We build battery storage cabinets that keep a site running when the utility fails. We need a rack-mounted, three-phase static transfer switch to sit between the utility and the site's protected loads.

1. Supply is 400 V, three phases and neutral, 50/60 Hz. It carries 300 A continuously, in either direction, in 40 °C indoor air.
2. When the utility dips or fails, it disconnects within 20 ms, detection included. Its control keeps working with either side dead.
3. It fits a 19-inch rack to IEC 60297, in 7U, with the body inside the 450 mm opening. Overall depth is at most 530 mm, grips included. Our cabinet rails carry it.
4. Other equipment sits directly above and below, so air can enter only at the front and leave at the rear. Heat at full load is at most 1.3 kW.
5. All connections are at the front. Each phase on each side arrives from below as two 95 mm² cables on M8 lugs, palm up to 19 mm wide. Each cable connection must pass the 351 N pull test. Each side also brings a neutral wire up to 10 mm², for measurement only. Earth is an M6 lug.
6. It reports to the inverter and site controller by potential-free contacts and data links.
7. It withstands 10 kA for one half cycle, behind our protection, and a 6 kV impulse.
8. It is finger-safe (IP20) once cabled.
9. It weighs at most 45 kg, for two people to lift. They draw it from the rack by hand with up to 400 N.
10. Worn or blown parts can be changed on site with hand tools, without opening any internal power joint.
11. We buy 1,000 a year. Aim for a factory cost of €1,900.

**Design reasoning**

**Opening within one cycle**

A contactor for 300 A takes about 20 ms or more to part its contacts, and then it has an arc to put out. That uses up the whole allowance, so the switch has to be a semiconductor.

Transistors could cut the current at any instant. But each phase would then conduct through a transistor and a diode in series, about 3 V. The mean current is 0.9 × 300 = 270 A, so three phases lose about 2.4 kW against the 1.3 kW allowed. Anti-parallel thyristors drop about 1.2 V, or about 1 kW. They stop at the next current zero, at most 10 ms away at 50 Hz if the current is symmetrical, which leaves 10 ms for detection. I take three bought dual modules, 1,600 V. The price is that a fault runs on to its current zero.

**Three floors in 7U**

Three phases at 130 mm pitch take 390 of the 427 mm between the walls, so the electronics cannot stand beside the power stage. They go above it. The lowest floor is a straight air duct, the middle one holds thyristors and bars, and a stepped steel partition carries most boards and the supplies on top. The depth allowed lets the fans, an 85 mm plenum and the heat sink stand in line, so the fins get 361 mm of the width.

**Twelve cables on one face**

Each phase needs two terminals 70 mm wide, 140 mm in all, so on the 130 mm phase pitch they do not fit side by side in one row. Stacked in pairs, the upper cables would hang over the lower covers. I use two rows, 36 mm apart in height and offset by 65 mm. The upper cables drop beside the lower terminals, which stand 60 mm apart.

Each terminal has two roofed bays 20.4 mm wide, one for each lug, with a hinged cover to each. The covers flip up through 229° and lean on the panel, out of the fitter's way.

**Holding the cable**

A separate stud in a plastic block would add a joint and could turn under a spanner. Instead the terminal base, glass-filled PBT, is moulded round a single copper conductor. Its upright pad holds two M8 nuts. Its tongue passes through the panel and is bolted to the bar with two M6. A 351 N pull down the cable, about 18 mm before the panel, tips the base about its lower edge, 17 mm under the fixing screws: 351 × 18 / 17 = 372 N, shared by two M4. A pull straight forward at the lug seat loads the same two screws about as much.

The base can shift 0.7 mm up or down until its tongue is bolted. That way the joint is not forced when the bar sits slightly high or low.

**The copper path**

The tongue is 40 × 3 mm, so 300 / 120 = 2.5 A/mm². Its two bolt holes leave 72 mm², at most 4.2 A/mm², but there the bar beneath shares the current. The grid bar is 40 × 5 mm; at its post hole 167 mm² remain, 1.8 A/mm². The load bar narrows to about 27 × 5 mm where it skews over to the module, 2.2 A/mm². The grid bar stays straight so that a current transformer slips over it. The load bar is cranked up 31 mm from the lower row. A flat link joins two module terminals to make the pair anti-parallel.

Moulded posts carry the bars and polycarbonate sheets part the phases. For the 6 kV impulse I lay out bare live metal for 5.5 mm of air. A slit joins each phase's two panel openings, so no closed steel ring surrounds one conductor.

**Moving 1.1 kW from front to rear**

With 100 W for the rest, the loss is about 1,100 W. At an estimated 350 m³/h the air warms by 1,100 / (1.2 × 1,005 × 0.097) = 9 K.

Fans of 120 mm do not enter the duct, which is 97.5 mm high. Raising the deck by 23 mm would push the supplies from 293 to 316 mm, through the lid. Three 92 mm fans fit side by side.

The sink has 91 fins, 72 × 180 mm: 91 × 2 × 0.072 × 0.18 = 2.4 m². In aluminium it weighs about 6.3 kg. Copper would add 15 kg and break the 45 kg limit.

**Control that outlives either side**

Two 24 V supplies, one fed from each side, share the load. Fans take 3 × 19 = 57 W and firing about 19 W, which leaves 32 W of one 108 W supply for the control. Each phase has a fused tap on either side, so the phase wires to the snubbers, sensing and supplies start behind a fuse. Relay, signal and data connectors stand on the control board's front edge and reach through the panel.

**Earth and grips**

A 20 × 3 mm copper bar joins the earth nut, panel, left wall and heat sink. At its wall stud 36 mm² remain, which bear 10 kA for (143 × 36 / 10,000)² = 0.27 s, far beyond a half cycle.

Each handle is an 8 mm stainless rod. With 200 N at mid-span it sees at most 200 × 75 / (4 × 50) = 75 MPa; 304 steel yields at about 190. A steel angle behind the grille leads that load into the side wall. Four M6 threads in the walls take removable lifting handles, which are not in the model yet; the threads are to be tested under the unit's weight.

**What a thousand a year pays for**

The cost aim rules out press tools for the many large sheets. They are laser cut and folded. The grille and rear panel, with hundreds of holes, are turret punched. Bends are open at the corners and nuts are pressed in, so the case needs no seam welds.

Tools go mainly where one unit uses many pieces: six terminal bases and their stamped conductors, twelve covers, six posts. Bars are cut from copper plate and tinned. Thyristors, fans, supplies, current transformers and fuse holders are bought.

**Building from the floor up**

1. Duct walls, fan plate with fans, and deck with posts go into the chassis.
2. The sink drops in with its modules, then the earth bar and the snubber plate.
3. Bars, links, tap fuses and barriers follow.
4. Panel, grille and ears close the front. Terminals slide in from outside and are bolted to the bars.
5. The loaded partition slides in, the leads are drawn up, and the rear panel and lid go on.

**Check against the brief**

1. 300 A at 40 °C: to be tested. The sink is estimated at about 65 °C.
2. Disconnection in 20 ms: to be tested. The thyristors take up to 10 ms of it. An offset fault current takes longer, so the worst case must be worked out with your inverter's data. Control with one side dead: to be tested.
3. Rack fit: met. Height 310.3 of 311.15 mm, body 443.2 of 450 mm over screw heads, depth 477.1 of 530 mm from handle to rear screws. The flat floor rests on your rails.
4. Front-to-rear air: met. Heat of 1.1 kW is an estimate, to be tested. The cables hang in front of the grille, so airflow must be measured with them fitted.
5. Lugs, neutral and earth: met for the stated sizes, if a lug's palm ends within 11 mm of its hole's middle and the lug stands no more than 17.5 mm off its seat. Ordinary DIN 46235 lugs from 70 mm² up do not fit. Do yours keep to both sizes? Pull test: to be tested. So is the single screw that holds each neutral terminal, as it lies only 4 mm under the edge about which a pull tips the terminal. The 90 N of IEC 60947-1 for 10 mm² loads it with 90 × 23 / 4 = 518 N, for which its thread in the nylon must be worked out.
6. Contacts and data links: connectors provided, function to be tested.
7. 10 kA and 6 kV: to be tested. 10 kA peaks at 14.1 kA, or more when offset; a module with a surge rating above that peak must first be specified.
8. IP20: to be tested. It relies on a sleeved lug filling the open mouth of every bay, so both poles of each terminal must be cabled.
9. Mass: estimated at 35 to 38 kg, to be weighed. Pull of 400 N: 75 MPa in the rod by calculation; the whole path into the walls is to be tested. The grip is only 67 mm wide inside; if a hand cannot pull 200 N there, the handle must be lengthened.
10. Service: met for fuses, fans and supplies; missed for a thyristor module, whose bars must be unbolted. May a blown module be answered on site by exchanging the whole unit, which opens only the outer lugs? Without your yes, each phase must be redrawn before release to come out whole, from its lugs to its module and a sink of its own. Fuses pull out under hatches or through rear windows, and fans unplug behind the grille. Changing a snubber board isn't shown: its screws lie under the partition, so a way to them must be drawn. The cables hang before the grille and its side screws lie inside the rack, so the unit must first be uncabled and drawn forward.
11. Cost: not costed, and open until it is. Laser-cut sheet, few moulds and bought modules serve it.

One hazard remains. Open thyristors still pass about 230 × 377 × 0.47 µF = 41 mA through each snubber at 60 Hz. Both sides must be isolated and locked off in the cabinet before anyone opens the unit. The same holds before work on its cables or the loads. Crews on a dead utility line cannot reach those locks, so before release the cabinet must be confirmed to have a lockable isolator on each side and, toward the utility, a contactor that opens by itself when the utility fails. The model still lacks both these cabinet devices and phases that come out whole.

design.py (build123d, millimetres) builds the pieces and their assembly, and ends with product, the parts list, where each made piece names the folder of its shop programs. Its other words: bodies: what moves as one, the first standing still; joins: how the copies of a body hold; joints: a tree, each at 0 in the pose drawn; holds_by: the pair that keeps a setting, or hand, or load; flexible: thin and springy; stops: copies that meet at the end of a range; cables: drawn only; order: each copy with the way it comes from, and how far; show: about six seconds of the product at work; yearly: how many are made in a year; spec: the ratings, loads, sizes and flows of such a product; drives: what moves each axis; tools: tool points with their payload; harnesses: wires and cables with their ends, holds and runs, cut to length. Part 1 of 4:

FILE: design.py
"""Rack-mount static transfer switch: 400 V, 300 A, three phases, 7U.

x runs across from the middle, y back from the face, z up from the underside.
The sheets of the case share that origin; every other piece has its own.
"""

import math

from build123d import *


SIDES = (-1, 1)
UP, DOWN, FRONT, BACK, LEFT, RIGHT = (0, 0, 1), (0, 0, -1), (0, -1, 0), (0, 1, 0), (-1, 0, 0), (1, 0, 0)
STANDING = (Align.CENTER, Align.CENTER, Align.MIN)
HANGING = (Align.CENTER, Align.CENTER, Align.MAX)
BEHIND = (Align.CENTER, Align.MIN, Align.CENTER)
BEHIND_STANDING = (Align.CENTER, Align.MIN, Align.MIN)

# ---- Fasteners, by thread
CLEAR = {2.5: 2.9, 3: 3.4, 4: 4.5, 5: 5.5, 6: 6.6, 8: 8.4, 10: 11, 12: 13.5}
CLINCH = {3: (4.2, 6.3, 1.5), 4: (5.4, 7.9, 2), 5: (6.4, 8.7, 2), 6: (8.7, 11, 4), 8: (10.5, 12.7, 5.5)}  # hole, body, height
CLINCH_SHANK, CLINCH_KNURL = 0.9, 0.04  # length; what its teeth bite into the sheet
PAN_HEAD = {2.5: (4.8, 2.1), 3: (5.6, 2.4), 4: (8, 3.1), 5: (9.5, 3.7)}  # across, high
HEX_HEAD = {6: (10, 4), 10: (16, 6.4), 12: (18, 7.5)}  # across flats, high
HEX_NUT = {12: (18, 10.8)}
FLANGE_NUT = {4: (7, 4.6, 10, 0.8), 6: (10, 6, 14.2, 1.1)}  # across flats, high; its flange across, thick
WASHER = {3: (3.2, 7, 0.5), 4: (4.3, 9, 0.8)}  # bore, outside, thick
CONICAL = {6: (6.4, 14, 1.5), 8: (8.4, 18, 2), 10: (10.5, 23, 2.5), 12: (13, 29, 3)}  # DIN 6796, pressed flat
LOCK_WASHER = {4: (4.1, 7.6, 0.9), 6: (6.1, 9.9, 1.6)}
SUNK_D, SUNK_HOLE = 6.72, 4.7  # seat of an ISO 10642 M3 head
STANDOFF_D, STANDOFF_H = 4.2, 10
GROMMET_HOLE, GROMMET_BORE, GROMMET_D, GROMMET_LIP = 18, 14, 23, 2

# ---- Case
T = 1.5  # sheet; its cut edges are brushed, and drawn square
R = 1.5  # inside bend radius
BEND = R + T
RACK_W, HEIGHT = 482.6, 310.3  # IEC 60297 panel, 7U
WIDTH, DEPTH = 433, 430
HALF = WIDTH / 2
FIT = 0.2  # on each face of a side wall, for paint and the scatter of the bends
WALL = HALF - T - FIT  # outer face of a side wall
INSIDE = WALL - T
NEST = INSIDE - FIT  # outer face of what stands between the walls
LAP = 2 * T + FIT  # over a wall and a flange
ROOF = HEIGHT - T  # top of the cover
FLANGE = 18
RETURN = 12  # flanges at the seam
SEAM_Z, SEAM_GAP = 105, 0.5
REAR = DEPTH - T  # outer face of the rear panel
COVER_SKIRT, COVER_SCREW_Z = 22, 296
COVER_SCREW_Y, COVER_SCREW_X = (45, 220, 395), (-150, 0, 150)
REAR_SCREW_Z = (30, 150, 270)
TOP_SCREW_X, TOP_SCREW_Y = (-196, 0, 196), 9.5
TOP_NOTCHES, TOP_NOTCH_Y = ((86, 9), (172, 17)), 6  # middle, width
FACE_SCREW_X, PANEL_SCREW_Z, GRILLE_SCREW_Z = 187, 211, 7.3
FLOOR_TAB_W, FLOOR_TAB_H = 14, 13.5
PILOT_X, PILOT_Z, PILOT_D = (-122.5, 15.5, 153.5), 209, 2
EARTH_X, EARTH_Z = -197, 178
LIFT_Y, LIFT_Z = (145, 245), 140  # M6 nuts for the fitter's lifting handles, astride the centre of mass

# ---- Earth bar, 60 mm2: from the earth terminal along the left wall to the heat sink
BOND_W, BOND_T, BOND_Z, BOND_CORNER = 20, 3, 162, 1.5
BOND_FOOT_X, BOND_SCREW_X, BOND_SCREW_Y = -184, -192, (207, 227)  # where both its feet end; its bolts in the sink
PANEL_STUD_AT, WALL_STUD_Y = (-195, 160), 55
BOND_HOLE, BOND_STUD_L, EARTH_NUT_EDGE = 8, 12, 9
WELD_FLANGE, WELD_HOLE = (7.5, 1), 9  # the flange of the ISO 13918 stud stands free in the bar, which lies flat on the bare panel

# ---- Ears and handles
EAR_T, EAR_CORNER, EAR_Z = 2, 1.5, HEIGHT / 2
EAR_SLOT_L, EAR_SLOT_W, EAR_SLOT_PITCH = 14, 8, 104.8  # open slots for M6 on the holes of IEC 60297, in columns 465.1 apart
EAR_SCREW_Y, EAR_SCREW_Z = 11, (-126, -66, -25, 25, 66, 126)  # from the ear's middle
HANDLE_D, HANDLE_SPAN, HANDLE_REACH, HANDLE_BEND = 8, 75, 40, 12
HANDLE_X, HANDLE_Z = 201.5, EAR_Z + sum(EAR_SCREW_Z[:2]) / 2
HANDLE_TAP = 12
BRACKET_LEG, BRACKET_T, BRACKET_L = 20, 4, 84  # angle behind each handle

# ---- Vents
HEX_AF, HEX_PITCH = 5.6, 7.1
HEX_STEP = HEX_PITCH * math.cos(math.radians(30))  # between columns
GRILLE_COLUMNS, GRILLE_ROWS, GRILLE_MID = 61, 13, 52
EXHAUST_COLUMNS, EXHAUST_ROWS, EXHAUST_MID = 59, 10, 44
VENT_L, VENT_W, VENT_PITCH, VENT_COUNT, VENT_Z = 40, 4, 14, 25, (135, 250)

# ---- Power terminals: two poles for a pair of cables, on one conductor that is moulded into its base
PHASE_PITCH = 130
PHASE_X = (-PHASE_PITCH, 0, PHASE_PITCH)  # C, B, A
GRID_X = [x + PHASE_PITCH / 4 for x in PHASE_X]
LOAD_X = [x - PHASE_PITCH / 4 for x in PHASE_X]
GRID_Z, LOAD_Z = 167.5, 131.5
TERMINALS = [(x, GRID_Z) for x in GRID_X] + [(x, LOAD_Z) for x in LOAD_X]
BASE_W, BASE_H, BASE_D = 70, 34, 28
BASE_BACK, BASE_WALL, DRAFT = 3, 2.5, 0.5
BASE_SCREW_X, BASE_FOOT = 29, 13
BASE_HOLE, BASE_BOSS, END_CORE_X = 5.5, 1.3, 24.5  # a fixing hole, the wall round it, and where the hollow about it begins
BASE_ROOT, RIB_ROOT = 0.7, 0.5  # radii of inside corners, and at the foot of ribs and cores
NOTCH_X, NOTCH_H = 23, 16
POLE_PITCH, BAY_W = 22.4, 20.4  # for an M8 lug with a palm to 20: DIN 46235 for 50 mm2, narrow-palm switchgear lugs to 95 mm2
POLE_X = (-POLE_PITCH / 2, POLE_PITCH / 2)
BAY_TOP, GUARD_T, RECESS_X = 12, 2, 19.75  # a sunk roof keeps fingers out of each bay
STUD_Z, LUG_SCREW_L = 1, 16  # tightened to 10 N m
SEAT_W, SEAT_LOW, SEAT_HIGH, SEAT_STEP = 45, -6, 11, 1  # the pad runs through the middle barrier and into both side walls
SEAT_PROUD, TONGUE_COVER = 1, 2  # the pad stands clear of its plinth; plastic over the tongue
FLOAT = 0.7  # of a base on the panel, up and down, so that its tongue finds the height of the bar before it is screwed tight
COLLAR_W, COLLAR_H, COLLAR_D, COLLAR_WALL = 45, 29.4, 8, 1.6
TONGUE_W, TONGUE_T, TONGUE_END, TONGUE_BOLT_Y, TONGUE_HOLE = 40, 3, 44, 34, 8  # its two M6 bolts have 1 of play each way
TONGUE_TOP = SEAT_LOW - TONGUE_T
SEAT_Y = -BASE_BACK - 2 * TONGUE_T
FLAP_W, FLAP_T, FLAP_BARREL, FLAP_GAP = 19.6, 2, 3, 0.2  # one cover to a pole
HINGE_Y, HINGE_Z = -25.5, BASE_H / 2 - FLAP_BARREL
FLAP_BACK = HINGE_Y - FLAP_BARREL + FLAP_T
FLAP_L, FLAP_PLAY = BASE_H - FLAP_BARREL, 0.4
FLAP_LEAN = math.asin(-HINGE_Y / math.hypot(FLAP_L, FLAP_BARREL)) - math.atan(FLAP_BARREL / FLAP_L)  # past upright, with its edge on the panel
FLAP_OPEN = round(180 + math.degrees(FLAP_LEAN), 1)
FLAP_CORE, FLAP_CORE_D = (8.6, 3.4), 4.2  # pocket between its two knuckles
PIN_D, PIN_L, PIN_IN, PIN_WAY = 2, 22, 2, 2.5  # a wider hole leads to its seat
PIN_WALL, PIN_SLOT, PIN_GRIP = 0.2, 1.1, 0.3  # ISO 13337 light spring pin, which the holes close by its grip
CUT_PLAY = 0.6  # over what passes through the panel
SLIT_W = 2  # joins a phase's two cut-outs, so that no steel ring closes round one conductor

# ---- Neutral feed-through: a brass tunnel for 10 mm2 in each pole
NEUTRAL_PITCH, NEUTRAL_W, NEUTRAL_H, NEUTRAL_D = 10.1, 10, 30, 24
NEUTRAL_X, NEUTRAL_Z = [172.5 + s * NEUTRAL_PITCH / 2 for s in SIDES], 277
NEUTRAL_STEP, NEUTRAL_SLOPE = (7, 1), (14, 3.5)  # of its top: from the panel, drop
TUNNEL_W, TUNNEL_L, TUNNEL_H, TUNNEL_Y, TUNNEL_Z = 7, 36, 10, -2, -6.5
BORE_D, BORE_MOUTH, BORE_L, BORE_Z, CLAMP_Y = 5.3, 6.3, 10, -1.5, 14  # for gauge B5 of IEC 60947-1; from the tunnel's middle
CLAMP_SCREW_L, FERRULE_D = 10, 1.5
SLIDE_PLAY = 0.2  # of a tunnel in its moulding
WELL_D, FUNNEL_SIZE = 4.2, (6, 9)
THROAT, THROAT_CORNER, THROAT_L = 5.2, 2.5, 0.8  # where the funnel meets the bore
SPIGOT_W, SPIGOT_H, SPIGOT_L = NEUTRAL_W, 13.4, 18  # lines the panel's cut-out
NEUTRAL_SCREW_Z, NEUTRAL_PILOT, NEUTRAL_PILOT_L = 11, 2, 10
NEUTRAL_CORE, NEUTRAL_CORE_Z, NEUTRAL_CORE_D = (6.8, 8.2), 4.5, 22  # hollow under that screw

# ---- Signal connectors, which stand on the control board
BOARD_T, BOARD_HOLE, BOARD_CORNER = 1.6, 3.2, 2
PORT_Z, PORT_Y = 230.6, -1
RELAY_X, RELAY_SIZE = -60.8, (41.5, 22, 28.4)  # 2 x 6 poles at 5.08
SIGNAL_X, SIGNAL_SIZE = 41.2, (48.6, 22, 23)  # 2 x 10 poles at 3.81
BUS_X, BUS_SIZE = (-99.5, 98.5), (12.8, 9.2, 7.5)  # 3 poles at 3.81
JACK_X, JACK_SIZE = (-30.3, -12, 6.3), (15.8, 21.3, 13.8)  # RJ45, IEC 60603-7
RELAY_ROWS, SIGNAL_ROWS = (3.6, 24.8), (3.6, 19.4)  # heights of their contacts
HEADER_PIN, JACK_WIRE = 0.8, 0.45
RELAY_WAIST, SIGNAL_WAIST, MOUTH_H, MOUTH_D = 2, 0.4, 4.4, 7
JACK_FLOOR, JACK_DEEP, JACK_PITCH, JACK_STEPS = 2.4, 15, 1.02, ((11.9, 6.9), (6.3, 8.5), (4.1, 10))
LAMP_X, LAMP_Z, LAMP_D = (-89.8, -84.6), (3.4, 8.4), 2.9
KEY_X, KEY_W, KEY_H = 10.4, 4.5, 4  # notches over the relay header
LAMP_W, LAMP_L, LAMP_REACH = 4.4, 8, T + 1 - PORT_Y  # holder
# solder pins as x, y and the board's hole
HEADER_ROWS, SOLDER_PIN_L, SOLDER_PLAY = (9, 19.16), 3.2, 0.3
RELAY_PINS = [(5.08 * (k - 2.5), y, 1.4) for y in HEADER_ROWS for k in range(6)]
SIGNAL_PINS = [(3.81 * (k - 4.5), y, 1.2) for y in HEADER_ROWS for k in range(10)]
BUS_PINS = [(3.81 * k, 8, 1.2) for k in (-1, 0, 1)]
JACK_PINS = [(1.27 * (3.5 - k), 17.3 + 2.54 * (k % 2), 0.9) for k in range(8)] + [(s * 7.2, 8, 1.6) for s in SIDES]
LAMP_PINS = [(s * 1.27, y, 0.8) for y in (7.5, 10) for s in SIDES]

# ---- Fans and air duct
FAN_S, FAN_P, FAN_Y, FAN_Z = 92, 82.5, 40, 50
FAN_T, FAN_FLANGE, FAN_HOLE = 38, 4, 4.3
FAN_BORE, FAN_HUB, FAN_BLADES, FAN_ARMS, FAN_ARM = 88, 42, 7, 4, 4
PLATE_Y = FAN_Y + FAN_T
TAB_W, TAB_L, TAB_SCREW = 26, 20, 11  # fan plate's tabs
PLATE_TOP_X, PLATE_FOOT_X = (-197, -65, 65, 197), (-65, 65)
DUCT_X, DUCT_LEDGE, DUCT_FOOT, DUCT_END = 182, 204, 208, 426
DUCT_STUD_X, DUCT_STUD_Y = 200, (95, 150, 418)

# ---- Power stage
BAR_W, BAR_T, BAR_START, BAR_CORNER = 40, 5, 24, 3
GRID_BAR_Z = GRID_Z + TONGUE_TOP - TONGUE_T - BAR_T  # undersides
LOAD_BAR_Z = LOAD_Z + TONGUE_TOP - TONGUE_T - BAR_T
LINK_Z = GRID_BAR_Z - BAR_T
CRANK_Y, CRANK_R, CRANK = 60, 6, LINK_Z - LOAD_BAR_Z  # rises at 45 degrees
SKEW_Y, END_W, END_L = (155, 185), 30, 15  # on a module's terminal: hole 11, its middle 15 from the edges
MODULE_L, MODULE_W, MODULE_H, MODULE_HOLES = 150, 60, 52, (48, 112)  # module 60
MODULE_PLATE, MODULE_BODY, MODULE_PITCH, MODULE_PAD, MODULE_PAD_T, MODULE_TAP = 9, 40, 50, 26, 3, 17
MODULE_CORNER, MODULE_HOLE, GREASE_T = 3, 6.5, 0.05
GATE_TAB_X, CATHODE_TAB_X, GATE_TAB_Y, GATE_TAB = 24, 17, MODULE_L / 2 - 3, (2.8, 0.8, 8)
MODULE_SHIFT, MODULE_Y = 20, 255  # to the right of its load terminal
MODULE_X = [x + MODULE_SHIFT for x in LOAD_X]
LINK_REACH = PHASE_PITCH / 2 - MODULE_SHIFT
LINK_L = MODULE_PITCH + 2 * END_L
GRID_BAR_END = MODULE_Y + MODULE_PITCH + END_L
LAP_Y = (GRID_BAR_END - 60, GRID_BAR_END - 20)  # bar end 40: holes 13.5, 20 from the end and 40 on
LOAD_BAR_END = 232
LOAD_TAP_AT, GRID_TAP_AT = (15, 226), (7, 25)  # on the load bar and the link; both fuses stand above the module's left edge, under one hatch
FUSE_X, FUSE_SIZE, FUSE_FOOT = -28, (16, 52, 18), (12, 1.5)  # a holder beside each tap screw; its foot, wide and thick
FUSE_CARRIER, FUSE_CAGE, FUSE_WIRE_Z = (12, 42, 3), 6, 7
SLEEVE_T, SLEEVE_GRIP, SLEEVE_WINDOW = 0.5, 0.02, 24  # heat-shrink tube, cut away round the load bar's post
GRID_SLEEVE, LOAD_SLEEVE = (148, 236), (48, 136)  # from, to
SINK_W, SINK_L, SINK_BASE = 404, 180, 16
FIN_T, FIN_PITCH, FIN_H, FIN_COUNT = 1, 4, 72, 91
SINK_TOP = LINK_Z - MODULE_H
LEDGE_Z = SINK_TOP - SINK_BASE
SINK_FRONT, SINK_REAR = MODULE_Y - SINK_L / 2, MODULE_Y + SINK_L / 2
LEDGE_SCREW_X, SINK_SCREW_Y = 194, (-75, 0, 75)
SINK_TAPS = {6: (5, 11, 13), 4: (3.3, 9, 12)}  # drill, thread depth, drilled depth
GRID_POST_H, GRID_POST_Y, LOAD_POST_Y = 50, 93, 117
POST_D, POST_WAIST, POST_HEX, POST_ROOT = 20, 13, (22, 4), 1  # the hexagon across flats, high
INSERT_AF, INSERT_L, INSERT_TAP, INSERT_GROOVE = 9, 13, 11, (8, 2.5)  # DIN 16903 M6, closed
LOAD_POST_H = GRID_POST_H - BAR_T
DECK_Z = GRID_BAR_Z - GRID_POST_H
DECK_FRONT, DECK_REAR, DECK_LIP = 11, SINK_FRONT - 0.5, 15
DECK_SCREW_Y, SIDE_START, SIDE_SCREW = (50, 150), 25, 10
BLEED_Y, BLEED_PITCH = 144, 8
CT_W, CT_H, CT_T, CT_WINDOW, CT_Y = 70, 89, 30, (40.5, 10.5), 130  # CT window for bar 40x10
CT_FEET, CT_FOOT = (56, 42), (12, 12, 3)
BARRIER_X, BARRIER_Y, BARRIER_H = 85, (46, 340), 88  # beside a module
BARRIER_STEP, BARRIER_FOOT_Y, BARRIER_SCREW_X, BARRIER_SCREW_Y = 13, 182, -9, (195, 328)
BARRIER_TOE_Y = 91  # its front foot, on the deck
PROBE_X, PROBE_Y, PROBE_T, PROBE_L, PROBE_Z = 40, 240, 0.8, 17, 2.6

# ---- Control chamber
SHELF_Z = PORT_Z - BOARD_T - STANDOFF_H + T  # top of the partition's front level
SLOPE_Y, SLOPE_H, SLOPE_ANGLE = 166, 30, 60
STEP_Y, STEP_Z = SLOPE_Y + SLOPE_H / math.tan(math.radians(SLOPE_ANGLE)), SHELF_Z - SLOPE_H  # front edge and top of its rear level
PARTITION_END = 425
SHELF_SCREW_Y, STEP_SCREW_Y = (50, 150), (225, 385)
SUPPORT_Y, SUPPORT_SCREW_Y = 408, (356, 394)
SUPPORT_WINDOW, SUPPORT_WINDOW_Z = (100, 76), 129  # with the rear panel off, a snubber's fuse is changed through it
PROP_SCREW_X, PROP_SCREW_Y = (-150, 0, 150), 418
RAIL_Y, RAIL_L, RAIL_H, RAIL_SCREW_X = 163, 404, 24, (-170, 0, 170)
RAIL_SLOT, RAIL_BAR, RAIL_PITCH, RAIL_SLOTS = (8, 3), 5, 40, 9  # pairs of slots in the web, for ties along the rail
COMB_W, COMB_Y, COMB_PITCH, COMB_SLOTS = 18, 9, 10, 40  # slots in its top flange, for ties across it
CONTROL_AT, CONTROL_SIZE, CONTROL_HOLES = (0, 67), (230, 130), [(x, y) for y in (-38, 59) for x in (-105, -35, 35, 105)]
SENSE_AT, SENSE_SIZE, SENSE_HOLES = (163, 74), (88, 136), [(x, y) for y in (-63, 0, 63) for x in (-39, 39)]
GATE_AT, GATE_SIZE, GATE_HOLES = (MODULE_X[1], 371), (360, 70), [(x, y) for y in (-30, 30) for x in (-175, -58, 58, 175)]
SNUBBER_Y, SNUBBER_SIZE, SNUBBER_HOLES = 376, (112, 52), [(x, y) for y in (-21, 21) for x in (-51, 51)]
SURGE_Y, SURGE_Z, SURGE_SIZE, SURGE_HOLES = (251, 357), 248, (104, 72), [(x, y) for y in (-31, 31) for x in (-40, 40)]  # load side, grid side
WING_Y, WING_TOP, WING_SCREW_Z = 205, 285, 272  # the partition's tall flange, which carries them
SUPPLY_L, SUPPLY_W, SUPPLY_H, SUPPLY_HOLES, SUPPLY_TAP = 129, 97, 38, (105, 77), 2  # a screw may enter no deeper
SUPPLY_ENDS, SUPPLY_PITCH, SUPPLY_STEP, SUPPLY_FLOOR = 7, 9.5, 17, 5
STRIP_W, STRIP_H, STRIP_BARRIER = 15, 17, (1.5, 20)  # its terminals
STRIP_X, STRIP_Y = (SUPPLY_L + STRIP_W) / 2 - SUPPLY_STEP, 3 + (SUPPLY_ENDS * SUPPLY_PITCH - SUPPLY_W) / 2
SUPPLY_X, SUPPLY_Y, SUPPLY_Z = (-94, 36), 265, 54  # on edge between the hatches: fed from the load side, from the grid side
CARRIER_FOOT, CARRIER_SCREW_AT, EARTH_STUD_AT = 29, [(11, s * 38) for s in SIDES], (-38, -70)  # from the heel of a supply's plate
HATCH_AT, HATCH_HOLE, HATCH_CORNER = (-24, -2), (46, 108), 16  # from each module
HATCH_L, HATCH_W, HATCH_SCREW_Y = 132, 54, 60
HATCH_VENT_L, HATCH_VENTS = 30, 7  # let bleed air rise past the supplies
GLAND_AT, GLAND_SIZE, HAND_HOLE, GLAND_SCREW_Y = (-164, 80), (88, 116), (80, 88), 51.5
RISER_X, RISER_Y = -191, (50, 110)  # fan and sensor leads rise through the gland plate
FAN_LEAD_AT, TAP_RISER_AT, GATE_RISER_AT = (-196, 28), (190, 376), (-4, 72)  # the last from each module

# ---- Connectors on the boards
SNUBBER_PLUG_X = 48
GATE_PLUG_X, GATE_PLUG_Y = 17, -28  # on each side of a phase's middle
TAP_PLUG_X, TAP_PLUG_Y = 36, 41  # load side to the front, grid side to the rear
SURGE_IN_X, SURGE_OUT_X, OUTLET_X = -26, -43, 42
GATE_RIBBON_X, GATE_RIBBON_Y = 52.5, (112, 388)  # its ends on the control and the gate board
SENSE_RIBBON_X, SENSE_RIBBON_Y = (92, 133), 74  # on the control and the sensing board
FAN_PLUG_X, FAN_PLUG_Y = -109, (-4, 12, 28)  # on the control board's left edge
SENSOR_PLUG_X, INLET_X, REAR_PLUG_Y = (-88, -72, -56), (-20, 4), 58  # on its rear edge
PHASE_NAMES = "CBA"
FIRING = [f"FIRE_{phase}{k}" for phase in PHASE_NAMES for k in (1, 2)]
VOLTAGES = [f"V_LOAD_{phase}" for phase in PHASE_NAMES] + [f"V_GRID_{phase}" for phase in reversed(PHASE_NAMES)]
GATE_RIBBON = ["+24V_GATE", "+24V_GATE", "GND", "GND", *FIRING, "GND", "GND", "+24V_GATE", "+24V_GATE"]
SENSE_RIBBON = ["GND", *VOLTAGES[:3], "+3V3", "VMID", *VOLTAGES[3:], "GND"]

# ---- Cable ties
MOUNT_W, MOUNT_H, MOUNT_TUNNEL, MOUNT_BRIDGE = 9.5, 5, (5, 2), 1.5
MOUNT_HOLE, MOUNT_BARB, MOUNT_TIP = 4.8, 0.4, 3
ANCHOR_EYE, ANCHOR_T = 10, 1.5  # from the bridge to the screw
FAN_TIE_X = (-145, -80, -15, 50)  # under the deck
FAN_PLUG_AT = (-64, 0, 30)  # inline plug, from each fan's outlet
SENSOR_TIE_X, SENSOR_TIE_Y, DECK_TIE_AT = 5, 172, (-198, 135)  # in front of each module; at the wall
TAP_TIE_X, TAP_TIE_Z, TAP_TIE_Y = (-45, 20, 85, 140), 175, (320, 275)  # on the support plate; on the partition
SURGE_TIES, GLAND_TIE_X = ((175, 258), (142, 305), (142, 220)), -148  # on the partition, for the grid side's sensing leads and twice for the supplies' feeds; on the gland plate
PAD_W, PAD_T = 19, 1  # self-adhesive base
WALL_TIES = ((-1, 38, 184), (-1, 114, 184), (1, 376, 155))  # side, y and z, for rising bundles
WALL_TIE_AT, GUARD_TIE_AT = (85, 280), (32, 134)  # over the sensing board; keeps the fan leads off the nearest bar
RIBBON_CLAMP, RIBBON_SLOT = (25, 10, 5), (19, 1.1)


# ---- Where each copy sits
def at(x=0, y=0, z=0, way=UP):
    """A place whose z axis points along way."""
    return Location(Plane((x, y, z), x_dir=(0, 1, 0) if way[0] else (1, 0, 0), z_dir=way))


def lifted(places, height):
    """The same places, further out along their axes."""
    return [place * Pos(0, 0, height) for place in places]


def behind(places, grip):
    """The places on the far side of a grip, facing the other way."""
    return [place * Pos(0, 0, -grip) * Rot(180, 0, 0) for place in places]


def corners(size):
    return [(a * size[0] / 2, b * size[1] / 2) for a in SIDES for b in SIDES]


def on_walls(spots, x=WALL):
    return [at(s * x, y, z, (s, 0, 0)) for s in SIDES for y, z in spots]


ENDWAYS = Rot(0, 0, 90)
EARS = [at(HALF, 0, EAR_Z), at(-HALF, 0, EAR_Z) * Rot(0, 180, 0)]
BRACKET_SCREWS, EAR_SCREWS = (on_walls([(EAR_SCREW_Y, EAR_Z + z) for z in heights], HALF + EAR_T) for heights in (EAR_SCREW_Z[:2], EAR_SCREW_Z[2:]))
SKIRT_SCREWS = on_walls([(y, COVER_SCREW_Z) for y in COVER_SCREW_Y], HALF)
TAIL_SCREWS = [at(x, DEPTH, COVER_SCREW_Z, BACK) for x in COVER_SCREW_X]
REAR_SCREWS = on_walls([(REAR - SIDE_SCREW, z) for z in REAR_SCREW_Z])
TOP_SCREWS = [at(x, TOP_SCREW_Y, HEIGHT) for x in TOP_SCREW_X]
PANEL_SCREWS = [at(s * FACE_SCREW_X, 0, PANEL_SCREW_Z, FRONT) for s in SIDES]
GRILLE_SCREWS = [at(s * FACE_SCREW_X, 0, GRILLE_SCREW_Z, FRONT) for s in SIDES]
WALL_NUTS = behind(EAR_SCREWS, EAR_T + LAP) + behind(SKIRT_SCREWS, LAP)
LIFT_NUTS = behind(on_walls([(y, LIFT_Z) for y in LIFT_Y]), T)
REAR_NUTS = behind(REAR_SCREWS, LAP) + behind(TAIL_SCREWS, 2 * T)
EARTH_NUT = at(EARTH_X, T + BOND_T, EARTH_Z, BACK)
PANEL_STUD, WALL_STUD = at(PANEL_STUD_AT[0], T, PANEL_STUD_AT[1], BACK), at(-WALL, WALL_STUD_Y, BOND_Z, RIGHT)
BOND_SEATS = lifted([PANEL_STUD], BOND_T) + lifted([WALL_STUD], T + BOND_T)
HANDLES = [at(s * HANDLE_X, 0, HANDLE_Z) for s in SIDES]
HANDLE_FEET = [at(s * HANDLE_X, T, HANDLE_Z + e * HANDLE_SPAN / 2, BACK) for s in SIDES for e in SIDES]
BRACKETS = [at(-NEST, T, HANDLE_Z), at(NEST, T, HANDLE_Z) * Rot(0, 180, 0)]
BRACKET_TAPS = [at(0, EAR_SCREW_Y - T, EAR_Z + z - HANDLE_Z, LEFT) for z in EAR_SCREW_Z[:2]]  # in its own frame

BASES = [at(x, 0, z) for x, z in TERMINALS]
BASE_SEATS = [at(x + s * BASE_SCREW_X, -BASE_FOOT, z, FRONT) for x, z in TERMINALS for s in SIDES]
BASE_NUTS = behind(BASE_SEATS, BASE_FOOT + T)
POLES = [at(x + p, 0, z) for x, z in TERMINALS for p in POLE_X]
LUG_SEATS = [pole * at(0, SEAT_Y, STUD_Z, FRONT) for pole in POLES]
TONGUE_SEATS = [pole * at(0, TONGUE_BOLT_Y, TONGUE_TOP) for pole in POLES]
FLAPS = [base * at(s * (FLAP_W + FLAP_GAP) / 2, HINGE_Y, HINGE_Z) for base in BASES for s in SIDES]
PINS = [base * at(s * PIN_IN, HINGE_Y, HINGE_Z, (s, 0, 0)) for base in BASES for s in SIDES]
NEUTRALS = [at(x, 0, NEUTRAL_Z) for x in NEUTRAL_X]
NEUTRAL_SCREWS = [pole * at(0, T, NEUTRAL_SCREW_Z, BACK) for pole in NEUTRALS]
TUNNELS = [pole * at(0, TUNNEL_Y, TUNNEL_Z) for pole in NEUTRALS]
# the outer clamp stands open; the inner one bears on its ferrule, and is reached through the notch in the panel's flange
CLAMP_SCREWS = [tunnel * at(0, s * CLAMP_Y, BORE_Z - BORE_D / 2 + gap + CLAMP_SCREW_L) for tunnel in TUNNELS for s, gap in zip(SIDES, (BORE_D, FERRULE_D))]
RELAY_PORT, SIGNAL_PORT = at(RELAY_X, PORT_Y, PORT_Z), at(SIGNAL_X, PORT_Y, PORT_Z)
BUS_PORTS, JACK_PORTS, LAMP_PORTS = ([at(x, PORT_Y, PORT_Z) for x in middles] for middles in (BUS_X, JACK_X, LAMP_X))

FANS = [at(x, PLATE_Y, FAN_Z, FRONT) for x in PHASE_X]
FAN_SEATS = [fan * at(x, y, FAN_T) for fan in FANS for x, y in corners((FAN_P, FAN_P))]
PLATE_SCREWS = [at(x, PLATE_Y + T - TAB_SCREW, DECK_Z) for x in PLATE_TOP_X]
PLATE_NUTS = behind(FAN_SEATS, FAN_T + T) + behind(PLATE_SCREWS, 2 * T)
PLATE_STUDS = [at(x, PLATE_Y + TAB_SCREW) for x in PLATE_FOOT_X]
DUCT_STUDS = [at(s * DUCT_STUD_X, y) for s in SIDES for y in DUCT_STUD_Y]
FLOOR_STUDS = DUCT_STUDS + PLATE_STUDS
DECK_SCREWS = on_walls([(y, DECK_Z - T + SIDE_SCREW) for y in DECK_SCREW_Y])
DECK_GROMMET = at(*FAN_LEAD_AT, DECK_Z)
GRID_POSTS = [at(x, GRID_POST_Y, DECK_Z) for x in GRID_X]
LOAD_POSTS = [at(x, LOAD_POST_Y, DECK_Z) for x in LOAD_X]
POST_INSERTS = [end for posts, high in ((GRID_POSTS, GRID_POST_H), (LOAD_POSTS, LOAD_POST_H)) for post in posts for end in (post * at(way=DOWN), post * at(z=high))]
POST_FEET = behind(GRID_POSTS + LOAD_POSTS, T)
POST_HEADS = lifted(GRID_POSTS, GRID_POST_H + BAR_T) + lifted(LOAD_POSTS, LOAD_POST_H + BAR_T)
CTS = [at(x, CT_Y, DECK_Z) for x in GRID_X]
CT_SCREWS = [ct * at(x, y, CT_FOOT[2]) for ct in CTS for x, y in corners(CT_FEET)]
BARRIERS = [at(x + BARRIER_X, 0, SINK_TOP) for x in MODULE_X[:2]]
BARRIER_TOES = [barrier * at(BARRIER_SCREW_X, BARRIER_TOE_Y, DECK_Z - SINK_TOP) for barrier in BARRIERS]
DECK_NUTS = behind(DECK_SCREWS, LAP) + behind(CT_SCREWS, CT_FOOT[2] + T) + behind(BARRIER_TOES, T)

SINK = at(0, MODULE_Y, SINK_TOP)
SINK_SCREWS = [SINK * at(s * LEDGE_SCREW_X, y) for s in SIDES for y in SINK_SCREW_Y]
MODULES = [at(x, MODULE_Y, SINK_TOP) for x in MODULE_X]
MODULE_FEET = [module * at(x, y) for module in MODULES for x, y in corners(MODULE_HOLES)]
MODULE_SEATS = [module * at(0, k * MODULE_PITCH, MODULE_H + BAR_T) for module in MODULES for k in (-1, 0, 1)]
PROBES = [at(x + PROBE_X, PROBE_Y, SINK_TOP) * Rot(0, 0, 180) for x in MODULE_X]
BARRIER_FEET = [barrier * at(BARRIER_SCREW_X, y) for barrier in BARRIERS for y in BARRIER_SCREW_Y]
BARRIER_SEATS = lifted(BARRIER_FEET + BARRIER_TOES, T)
ANCHORS = [at(x + SENSOR_TIE_X, SENSOR_TIE_Y, SINK_TOP) for x in MODULE_X]
ANCHOR_FEET = [anchor * at(-ANCHOR_EYE) for anchor in ANCHORS]
BOND_FEET = [at(BOND_SCREW_X, y, SINK_TOP) for y in BOND_SCREW_Y]
SINK_THREADS = {6: MODULE_FEET + BOND_FEET, 4: PROBES + BARRIER_FEET + ANCHOR_FEET}
GRID_BARS, LOAD_BARS = [at(x, 0, GRID_BAR_Z) for x in GRID_X], [at(x, 0, LOAD_BAR_Z) for x in LOAD_X]
LAP_SEATS = [at(x, y, GRID_BAR_Z + BAR_T) for x in GRID_X for y in LAP_Y]
LAP_BACKS = behind(LAP_SEATS, 2 * BAR_T)
TAP_SEATS = [at(x, MODULE_Y, GRID_BAR_Z) * at(*GRID_TAP_AT) for x in MODULE_X] + [at(x, 0, GRID_BAR_Z) * at(*LOAD_TAP_AT) for x in LOAD_X]
FUSE_SEATS = lifted(TAP_SEATS, FUSE_FOOT[1])

SUPPORT_SCREWS = [at(s * LEDGE_SCREW_X, y, LEDGE_Z + T) for s in SIDES for y in SUPPORT_SCREW_Y]
PROP_SCREWS = [at(x, PROP_SCREW_Y, STEP_Z) for x in PROP_SCREW_X]
SNUBBERS = [at(x, SNUBBER_Y, LEDGE_Z + STANDOFF_H) for x in PHASE_X]
SNUBBER_STANDOFFS = [board * at(x, y, -STANDOFF_H) for board in SNUBBERS for x, y in SNUBBER_HOLES]
PARTITION_SCREWS = on_walls([(y, SHELF_Z - T + SIDE_SCREW) for y in SHELF_SCREW_Y] + [(y, STEP_Z - T + SIDE_SCREW) for y in STEP_SCREW_Y])
PARTITION_SCREWS += [at(WALL, sum(SURGE_Y) / 2, WING_SCREW_Z, RIGHT)]
RAIL = at(0, RAIL_Y, SHELF_Z)
RAIL_SCREWS = [RAIL * at(x, -SIDE_SCREW, T) for x in RAIL_SCREW_X]
GLAND = at(*GLAND_AT, SHELF_Z)
GLAND_SCREWS = [GLAND * at(0, s * GLAND_SCREW_Y, T) for s in SIDES]
CARRIERS = [at(x, SUPPLY_Y, STEP_Z) for x in SUPPLY_X]
CARRIER_SCREWS = [plate * at(x, y, T) for plate in CARRIERS for x, y in CARRIER_SCREW_AT]
HATCHES = [at(x, MODULE_Y, STEP_Z) * at(*HATCH_AT) for x in MODULE_X]
HATCH_SCREWS = [hatch * at(0, s * HATCH_SCREW_Y, T) for hatch in HATCHES for s in SIDES]
PARTITION_NUTS = behind(PARTITION_SCREWS, LAP) + behind(RAIL_SCREWS + GLAND_SCREWS + CARRIER_SCREWS + HATCH_SCREWS, 2 * T)
CONTROL = at(*CONTROL_AT, SHELF_Z - T + STANDOFF_H)
SENSE = at(*SENSE_AT, SHELF_Z - T + STANDOFF_H)
GATE = at(*GATE_AT, STEP_Z - T + STANDOFF_H)
BOARD_STANDOFFS = [board * at(x, y, -STANDOFF_H) for board, holes in ((CONTROL, CONTROL_HOLES), (SENSE, SENSE_HOLES), (GATE, GATE_HOLES)) for x, y in holes]
SURGES = [at(NEST - STANDOFF_H, y, SURGE_Z, LEFT) for y in SURGE_Y]
SURGE_STANDOFFS = [board * at(x, y, -STANDOFF_H) for board in SURGES for x, y in SURGE_HOLES]
SUPPLIES = [plate * at(z=SUPPLY_Z, way=LEFT) * Rot(0, 0, 180) for plate in CARRIERS]
SUPPLY_SCREWS = [supply * at(x, y, -T, DOWN) for supply in SUPPLIES for x, y in corners(SUPPLY_HOLES)]
EARTH_STUDS = [plate * at(*EARTH_STUD_AT, -T) for plate in CARRIERS]
GROMMETS = [at(x, MODULE_Y, STEP_Z) * at(*GATE_RISER_AT) for x in MODULE_X] + [at(*TAP_RISER_AT, STEP_Z)]
GLAND_GROMMETS = [at(RISER_X, y, SHELF_Z + T) for y in RISER_Y]
DECK_MOUNTS = [at(x, FAN_LEAD_AT[1], DECK_Z - T, DOWN) for x in FAN_TIE_X] + [at(*DECK_TIE_AT, DECK_Z) * ENDWAYS]
SUPPORT_MOUNTS = [at(x, SUPPORT_Y, TAP_TIE_Z, FRONT) for x in TAP_TIE_X]
STEP_MOUNTS = [at(TAP_RISER_AT[0], y, STEP_Z) * ENDWAYS for y in TAP_TIE_Y] + [at(x, y, STEP_Z) * ENDWAYS for x, y in SURGE_TIES]
GLAND_MOUNTS = [at(GLAND_TIE_X, y, SHELF_Z + T) for y in RISER_Y]
RIBBON_CLAMPS = [RAIL * at(GATE_RIBBON_X, COMB_Y, RAIL_H), at(GATE_RIBBON_X, SUPPLY_Y, STEP_Z + T)]
WALL_PADS = [at(s * INSIDE, y, z, (-s, 0, 0)) * ENDWAYS for s, y, z in WALL_TIES] + [at(INSIDE, *WALL_TIE_AT, LEFT), at(-INSIDE, *GUARD_TIE_AT, RIGHT) * ENDWAYS]


# ---- Sketches and features that several pieces share
def across(y):
    """The plane at y, with x to the right and z up; it looks to the front."""
    return Plane.XZ.offset(-y)


def folded(plane, path, thick=T, radius=R):
    """Section of a folded sheet. The path is one face; the metal lies to its left."""
    points = [Vector(p) for p in path]
    ways = [(b - a).normalized() for a, b in zip(points, points[1:])]
    lefts = [Vector(-w.Y, w.X) for w in ways]
    others = [p + (a + b) * (thick / (1 + a.dot(b))) for p, a, b in zip(points, lefts[:1] + lefts, lefts + lefts[-1:])]
    with BuildSketch(plane) as section:
        Polygon(*points, *reversed(others), align=None)
        for k in range(1, len(ways)):
            inner, outer = (others[k], points[k]) if ways[k - 1].cross(ways[k]).Z > 0 else (points[k], others[k])
            fillet(section.vertices().sort_by_distance(inner)[0], radius)
            fillet(section.vertices().sort_by_distance(outer)[0], radius + thick)
    return section.sketch


def patch(plane, u0, u1, v0, v1, radius=0):
    """A rectangle between two pairs of edges."""
    with BuildSketch(plane) as sketch:
        with Locations(((u0 + u1) / 2, (v0 + v1) / 2)):
            Rectangle(abs(u1 - u0), abs(v1 - v0))
        if radius:
            fillet(sketch.vertices(), radius)
    return sketch.sketch


def honeycomb(y, columns, rows, middle, keep_off=()):
    """Perforates the sheet in front of y with columns of hexagons; every second column is a hole shorter."""
    spots = [((c - (columns - 1) / 2) * HEX_STEP, middle + (r - (rows - 1 - c % 2) / 2) * HEX_PITCH) for c in range(columns) for r in range(rows - c % 2)]
    hexagon = [Vector(HEX_AF / math.sqrt(3), 0, 0).rotate(Axis.Y, 60 * k) for k in range(6)]
    holes = [Wire.make_polygon([corner + (x, y, z) for corner in hexagon]) for x, z in spots if all(math.dist((x, z), screw) > HEX_PITCH for screw in keep_off)]
    with BuildSketch(across(y)) as field:
        with Locations((0, middle)):
            Rectangle((columns + 1) * HEX_STEP, rows * HEX_PITCH)
        for screw in keep_off:
            with Locations(screw):
                Circle(0.7 * HEX_PITCH, mode=Mode.SUBTRACT)
    extrude(field.sketch, T, mode=Mode.SUBTRACT)
    extrude(Face(field.sketch.wire(), holes), T, dir=FRONT)


def pierce(places, d, depth=T):
    """Holes from the face at each place into the metal."""
    with Locations(*places):
        Cylinder(d / 2, depth, align=HANGING, mode=Mode.SUBTRACT)


def core_pin(place, size, deep):
    """What a drafted core with rounded edges takes out of a moulding, along the place's axis."""
    with BuildPart() as core:
        with BuildSketch(Plane(place)):
            RectangleRounded(*size, BASE_ROOT)
        extrude(amount=deep, taper=DRAFT)
        fillet(core.faces().sort_by(place.z_axis)[-1].edges(), RIB_ROOT)
    return core.part


def countersink(places):
    pierce(places, SUNK_HOLE)
    with Locations(*places):
        Cone(SUNK_HOLE / 2, SUNK_D / 2, (SUNK_D - SUNK_HOLE) / 2, align=HANGING, mode=Mode.SUBTRACT)


# ---- Skin
def make_chassis():
    """Floor and side walls, with two tabs for the grille."""
    top = ROOF - BEND
    with BuildPart() as chassis:
        extrude(folded(across(BEND), [(-WALL, top), (-WALL, 0), (WALL, 0), (WALL, top)]), REAR - BEND, dir=BACK)
        for s in SIDES:
            left = s * FACE_SCREW_X - FLOOR_TAB_W / 2
            extrude(patch(Plane.XY, left - 2, left + FLOOR_TAB_W + 2, 0, 2 * BEND), T, mode=Mode.SUBTRACT)  # bend reliefs
            extrude(folded(Plane.YZ.offset(left), [(T, FLOOR_TAB_H), (T, 0), (2 * BEND, 0)]), FLOOR_TAB_W)
        pierce(WALL_NUTS, CLINCH[4][0])
        pierce(LIFT_NUTS, CLINCH[6][0])
        pierce(behind(GRILLE_SCREWS, 2 * T), CLINCH[3][0])
        pierce(DECK_SCREWS + PARTITION_SCREWS + REAR_SCREWS + lifted(BRACKET_SCREWS, -EAR_T - T - FIT), CLEAR[4])
        pierce(lifted(FLOOR_STUDS, T), 4)
        pierce(lifted([WALL_STUD], T), 6)
    return chassis.part


def make_top_cover():
    """Its front edge slides under the front panel's flange."""
    low, start, flat = ROOF - COVER_SKIRT, FLANGE + 1, HALF - BEND - 1
    with BuildPart() as cover:
        extrude(folded(across(start), [(HALF, low), (HALF, ROOF), (-HALF, ROOF), (-HALF, low)]), DEPTH - BEND - 1 - start, dir=BACK)
        extrude(folded(Plane.YZ, [(DEPTH, low), (DEPTH, ROOF), (BEND, ROOF)]), flat, both=True)
        pierce(SKIRT_SCREWS + TAIL_SCREWS, CLEAR[4])
        pierce(behind(TOP_SCREWS, 2 * T), CLINCH[3][0])
    return cover.part


def pan_section(z):
    """Plan of the front panel and the grille, which wrap round the side walls."""
    return folded(Plane.XY.offset(z), [(-HALF, FLANGE), (-HALF, 0), (HALF, 0), (HALF, FLANGE)])


def make_front_panel():
    ports = [(RELAY_X, RELAY_SIZE), (SIGNAL_X, SIGNAL_SIZE), *[(x, BUS_SIZE) for x in BUS_X], *[(x, JACK_SIZE) for x in JACK_X]]
    opening = COLLAR_H + CUT_PLAY + 2 * FLOAT
    jog = (GRID_Z - LOAD_Z - opening + SLIT_W) / 2
    with BuildPart() as panel:
        extrude(pan_section(SEAM_Z + BEND), HEIGHT - SEAM_Z - 2 * BEND)
        extrude(folded(Plane.YZ, [(BEND + 1, HEIGHT), (0, HEIGHT), (0, SEAM_Z), (RETURN, SEAM_Z)]), HALF - BEND - 0.5, both=True)
        with BuildSketch(Plane.XY.offset(ROOF)) as flange:
            with Locations((0, BEND)):
                Rectangle(WIDTH, FLANGE - BEND, align=(Align.CENTER, Align.MIN))
            for x, wide in TOP_NOTCHES:
                with Locations((x, TOP_NOTCH_Y)):
                    Rectangle(wide, FLANGE, align=(Align.CENTER, Align.MIN), mode=Mode.SUBTRACT)
            fillet(flange.vertices().group_by(Axis.Y)[-1], 3)
            fillet(flange.vertices().filter_by_position(Axis.Y, TOP_NOTCH_Y - 0.1, TOP_NOTCH_Y + 0.1), 2)
        extrude(amount=T)
        with BuildSketch(across(T)):
            with Locations(*TERMINALS):
                Rectangle(COLLAR_W + CUT_PLAY, opening)
            with Locations(*[(x, (GRID_Z + LOAD_Z) / 2) for x in PHASE_X]):
                Rectangle(SLIT_W, 2 * jog + SLIT_W)
                with Locations(*[(s * PHASE_PITCH / 8, s * jog) for s in SIDES]):
                    Rectangle(PHASE_PITCH / 4, SLIT_W)
            with Locations((sum(NEUTRAL_X) / 2, NEUTRAL_Z + TUNNEL_Z)):
                Rectangle(NEUTRAL_PITCH + SPIGOT_W + CUT_PLAY, SPIGOT_H + CUT_PLAY)
            for x, (wide, _, high) in ports:
                with Locations((x, PORT_Z + high / 2)):
                    Rectangle(wide + CUT_PLAY, high + CUT_PLAY)
            with Locations(*[(RELAY_X + s * KEY_X, PORT_Z + RELAY_SIZE[2]) for s in SIDES]):
                Rectangle(KEY_W, 2 * KEY_H)
            with Locations(*[(x, PORT_Z + z) for x in LAMP_X for z in LAMP_Z]):
                Circle((LAMP_D + CUT_PLAY) / 2)
            with Locations(*[(x, PILOT_Z) for x in PILOT_X]):
                Circle(PILOT_D / 2)
        extrude(amount=T, mode=Mode.SUBTRACT)
        pierce(lifted(EAR_SCREWS, -EAR_T), CLEAR[4])
        pierce(BASE_NUTS, CLINCH[4][0])
        pierce(lifted([EARTH_NUT], -BOND_T), CLINCH[6][0])
        pierce(NEUTRAL_SCREWS, CLEAR[2.5])
        countersink(TOP_SCREWS + PANEL_SCREWS)
    return panel.part


def make_grille():
    top = SEAM_Z - SEAM_GAP
    with BuildPart() as grille:
        extrude(pan_section(0), top - BEND)
        extrude(folded(Plane.YZ, [(RETURN, top), (0, top), (0, 0)]), HALF - BEND - 0.5, both=True)
        pierce(lifted(BRACKET_SCREWS, -EAR_T) + HANDLE_FEET, CLEAR[4])
        countersink(GRILLE_SCREWS)
        honeycomb(T, GRILLE_COLUMNS, GRILLE_ROWS, GRILLE_MID, [(s * FACE_SCREW_X, GRILLE_SCREW_Z) for s in SIDES])
    return grille.part


def make_rear_panel():
    top, front = ROOF - BEND, REAR - FLANGE
    with BuildPart() as panel:
        extrude(folded(Plane.XY.offset(T + BEND), [(NEST, front), (NEST, REAR), (-NEST, REAR), (-NEST, front)]), top - T - BEND)
        extrude(folded(Plane.YZ, [(REAR - RETURN, T), (REAR, T), (REAR, top)]), DUCT_X - 1, both=True)
        with BuildSketch(across(REAR)):
            with Locations(*[(0, z) for z in VENT_Z]):
                with GridLocations(VENT_PITCH, 0, VENT_COUNT, 1):
                    SlotOverall(VENT_L, VENT_W, rotation=90)
        extrude(amount=T, mode=Mode.SUBTRACT)
        pierce(REAR_NUTS, CLINCH[4][0])
        honeycomb(REAR, EXHAUST_COLUMNS, EXHAUST_ROWS, EXHAUST_MID)
    return panel.part

def make_rack_ear():
    """The right ear; turned over, it is the left one."""
    wide = RACK_W / 2 - HALF
    with BuildPart() as ear:
        extrude(folded(Plane.XY, [(0, FLANGE), (0, 0), (wide, 0)], EAR_T, EAR_T), ROOF / 2, both=True)
        fillet(ear.edges().filter_by(Axis.Y).group_by(Axis.X)[-1] + ear.edges().filter_by(Axis.X).group_by(Axis.Y)[-1], EAR_CORNER)
        with BuildSketch(across(EAR_T)):
            with Locations((wide, 0)):
                with GridLocations(0, EAR_SLOT_PITCH, 1, 3):
                    SlotOverall(2 * EAR_SLOT_L, EAR_SLOT_W)
        extrude(amount=EAR_T, mode=Mode.SUBTRACT)
        pierce([at(EAR_T, EAR_SCREW_Y, z, (1, 0, 0)) for z in EAR_SCREW_Z], CLEAR[4], EAR_T)
    return ear.part


def make_handle():
    end = HANDLE_SPAN / 2
    with BuildPart() as handle:
        with BuildLine(Plane.YZ):
            FilletPolyline((0, -end), (-HANDLE_REACH, -end), (-HANDLE_REACH, end), (0, end), radius=HANDLE_BEND)
        with BuildSketch(across(0)):
            with Locations((0, -end)):
                Circle(HANDLE_D / 2)
        sweep()
        pierce([at(0, 0, s * end, BACK) for s in SIDES], 4, HANDLE_TAP)
    return handle.part


def make_handle_bracket():
    """Leads a handle's load past the grille into the side wall. Its heel lies on z; turned over, it is the right one."""
    with BuildPart() as bracket:
        with BuildSketch():
            Rectangle(BRACKET_LEG, BRACKET_T, align=Align.MIN)
            Rectangle(BRACKET_T, BRACKET_LEG, align=Align.MIN)
        extrude(amount=BRACKET_L / 2, both=True)
        pierce([at(NEST - HANDLE_X, 0, s * HANDLE_SPAN / 2, FRONT) for s in SIDES], CLEAR[4], BRACKET_T)
        pierce(BRACKET_TAPS, 4, BRACKET_T)
    return bracket.part


# ---- Power terminals
def cover_room():
    """What the middle barrier and the roofs give up to the covers: its face stops them shut, and its slope clears them open."""
    face, room = FLAP_BACK - HINGE_Y, FLAP_BARREL + FLAP_PLAY
    cos, sin = math.cos(FLAP_LEAN), math.sin(FLAP_LEAN)
    slope = (face, (face * cos - room) / sin), (room * (1 + sin) / cos, room)
    with BuildPart() as nose:
        with BuildSketch(Plane.YZ):
            with Locations((HINGE_Y, HINGE_Z)):
                Polygon((face, -BASE_H), *slope, (-room, room), (-room, -BASE_H), align=None)
        extrude(amount=BASE_W, both=True)
        extrude(patch(across(-BASE_BACK), -RECESS_X, RECESS_X, -BASE_H, BASE_H), BASE_D, taper=-DRAFT, mode=Mode.INTERSECT)
    return nose.part


def end_core():
    """The hollow behind the right foot and its two corner blocks, with a rib left standing round the fixing hole."""
    inner, outer, top = END_CORE_X, BASE_W / 2 - BASE_WALL, BASE_H / 2 - BASE_WALL
    web = NOTCH_H / 2 + BASE_WALL
    with BuildPart() as core:
        extrude(patch(across(0), inner, outer, -top, top), BASE_D - BASE_WALL, taper=DRAFT)
        extrude(patch(across(BASE_WALL - BASE_FOOT), 0, BASE_W, -web, web), BASE_D, taper=-DRAFT, mode=Mode.SUBTRACT)
        fillet(core.edges().filter_by_position(Axis.Y, -BASE_D, -BASE_ROOT), BASE_ROOT)
        with BuildSketch(across(0)):
            Rectangle(BASE_W, BASE_HOLE + 2 * BASE_BOSS)
        extrude(amount=BASE_FOOT, taper=-DRAFT, mode=Mode.SUBTRACT)
    return core.part


def pin_way():
    """A hinge pin's seat under z = 0, and the drafted hole that leads to it from the end of the base."""
    long = BASE_W / 2 - PIN_IN - PIN_L
    with BuildPart() as way:
        Cylinder(PIN_D / 2, PIN_IN + PIN_L - FLAP_W, align=HANGING)
        Cone(PIN_WAY / 2, PIN_WAY / 2 + long * math.tan(math.radians(2 * DRAFT)), long, align=STANDING)
    return way.part


def make_terminal_base():
    """Two roofed bays between three barriers; the cables enter from below. It is moulded round its conductor, and parts at the back face, y = 0."""
    core, way, room, conductor = end_core(), pin_way(), cover_room(), make_terminal_conductor()
    low, high, plinth = TONGUE_TOP + TONGUE_COVER, COLLAR_H / 2 - COLLAR_WALL, 2 * TONGUE_T - SEAT_PROUD
    pad_back = SEAT_Y + TONGUE_T
    hollow = core_pin(at(0, COLLAR_D, (low + high) / 2, FRONT), (COLLAR_W - 2 * COLLAR_WALL, high - low), COLLAR_D - pad_back - BASE_WALL)
    with BuildPart() as base:
        with BuildSketch(across(0)):
            Rectangle(BASE_W, BASE_H)
        extrude(amount=BASE_D, taper=DRAFT)
        for s in SIDES:
            extrude(patch(across(-BASE_FOOT), s * NOTCH_X, s * BASE_W, -NOTCH_H / 2, NOTCH_H / 2), BASE_D, taper=-DRAFT, mode=Mode.SUBTRACT)
            fillet(base.edges(Select.LAST).group_by(Axis.Y)[-1].sort_by_distance((0, 0, 0))[:-1], BASE_ROOT)
        with BuildSketch(across(-BASE_BACK)):
            with Locations(*[(x, BAY_TOP) for x in POLE_X]):
                RectangleRounded(BAY_W, BASE_H, RIB_ROOT, align=(Align.CENTER, Align.MAX))
        extrude(amount=BASE_D, taper=-DRAFT, mode=Mode.SUBTRACT)
        for s in SIDES:
            recess = patch(across(-BASE_BACK), s * (POLE_PITCH - BAY_W) / 2, s * RECESS_X, BAY_TOP + GUARD_T, BASE_H, RIB_ROOT)
            extrude(recess, BASE_D, taper=-DRAFT, mode=Mode.SUBTRACT)
        add(room, mode=Mode.SUBTRACT)
        # plinth behind the conductor's pad and bend
        with BuildSketch(Plane.YZ):
            with Locations((-BASE_BACK, SEAT_LOW)):
                Circle(plinth)
                Rectangle(plinth, plinth, align=Align.MAX, mode=Mode.INTERSECT)
                Rectangle(plinth, BAY_TOP + GUARD_T / 2 - SEAT_LOW, align=(Align.MAX, Align.MIN))
        extrude(amount=NOTCH_X, both=True)
        # collar that lines the panel's cut-out, with room for the lug nuts
        with BuildSketch(across(0)):
            Rectangle(COLLAR_W, COLLAR_H)
        extrude(amount=-COLLAR_D, taper=DRAFT)
        add([hollow, conductor], mode=Mode.SUBTRACT)
        pierce([at(x, SEAT_Y, STUD_Z, FRONT) for x in POLE_X], CLINCH[8][0], TONGUE_T)
        with BuildSketch(across(pad_back)):
            with Locations(*[(x, STUD_Z) for x in POLE_X]):
                Circle((CLINCH[8][1] + CUT_PLAY) / 2)
        extrude(amount=-BASE_WALL, taper=-DRAFT, mode=Mode.SUBTRACT)
        add([core, core.rotate(Axis.Y, 180)], mode=Mode.SUBTRACT)
        with BuildSketch(across(-BASE_FOOT)):
            with GridLocations(2 * BASE_SCREW_X, 0, 2, 1):
                Circle(BASE_HOLE / 2)
        extrude(amount=-BASE_FOOT, taper=-DRAFT, mode=Mode.SUBTRACT)
        with Locations(*[at(s * (PIN_IN + PIN_L), HINGE_Y, HINGE_Z, (s, 0, 0)) for s in SIDES]):
            add(way, mode=Mode.SUBTRACT)
    return base.part
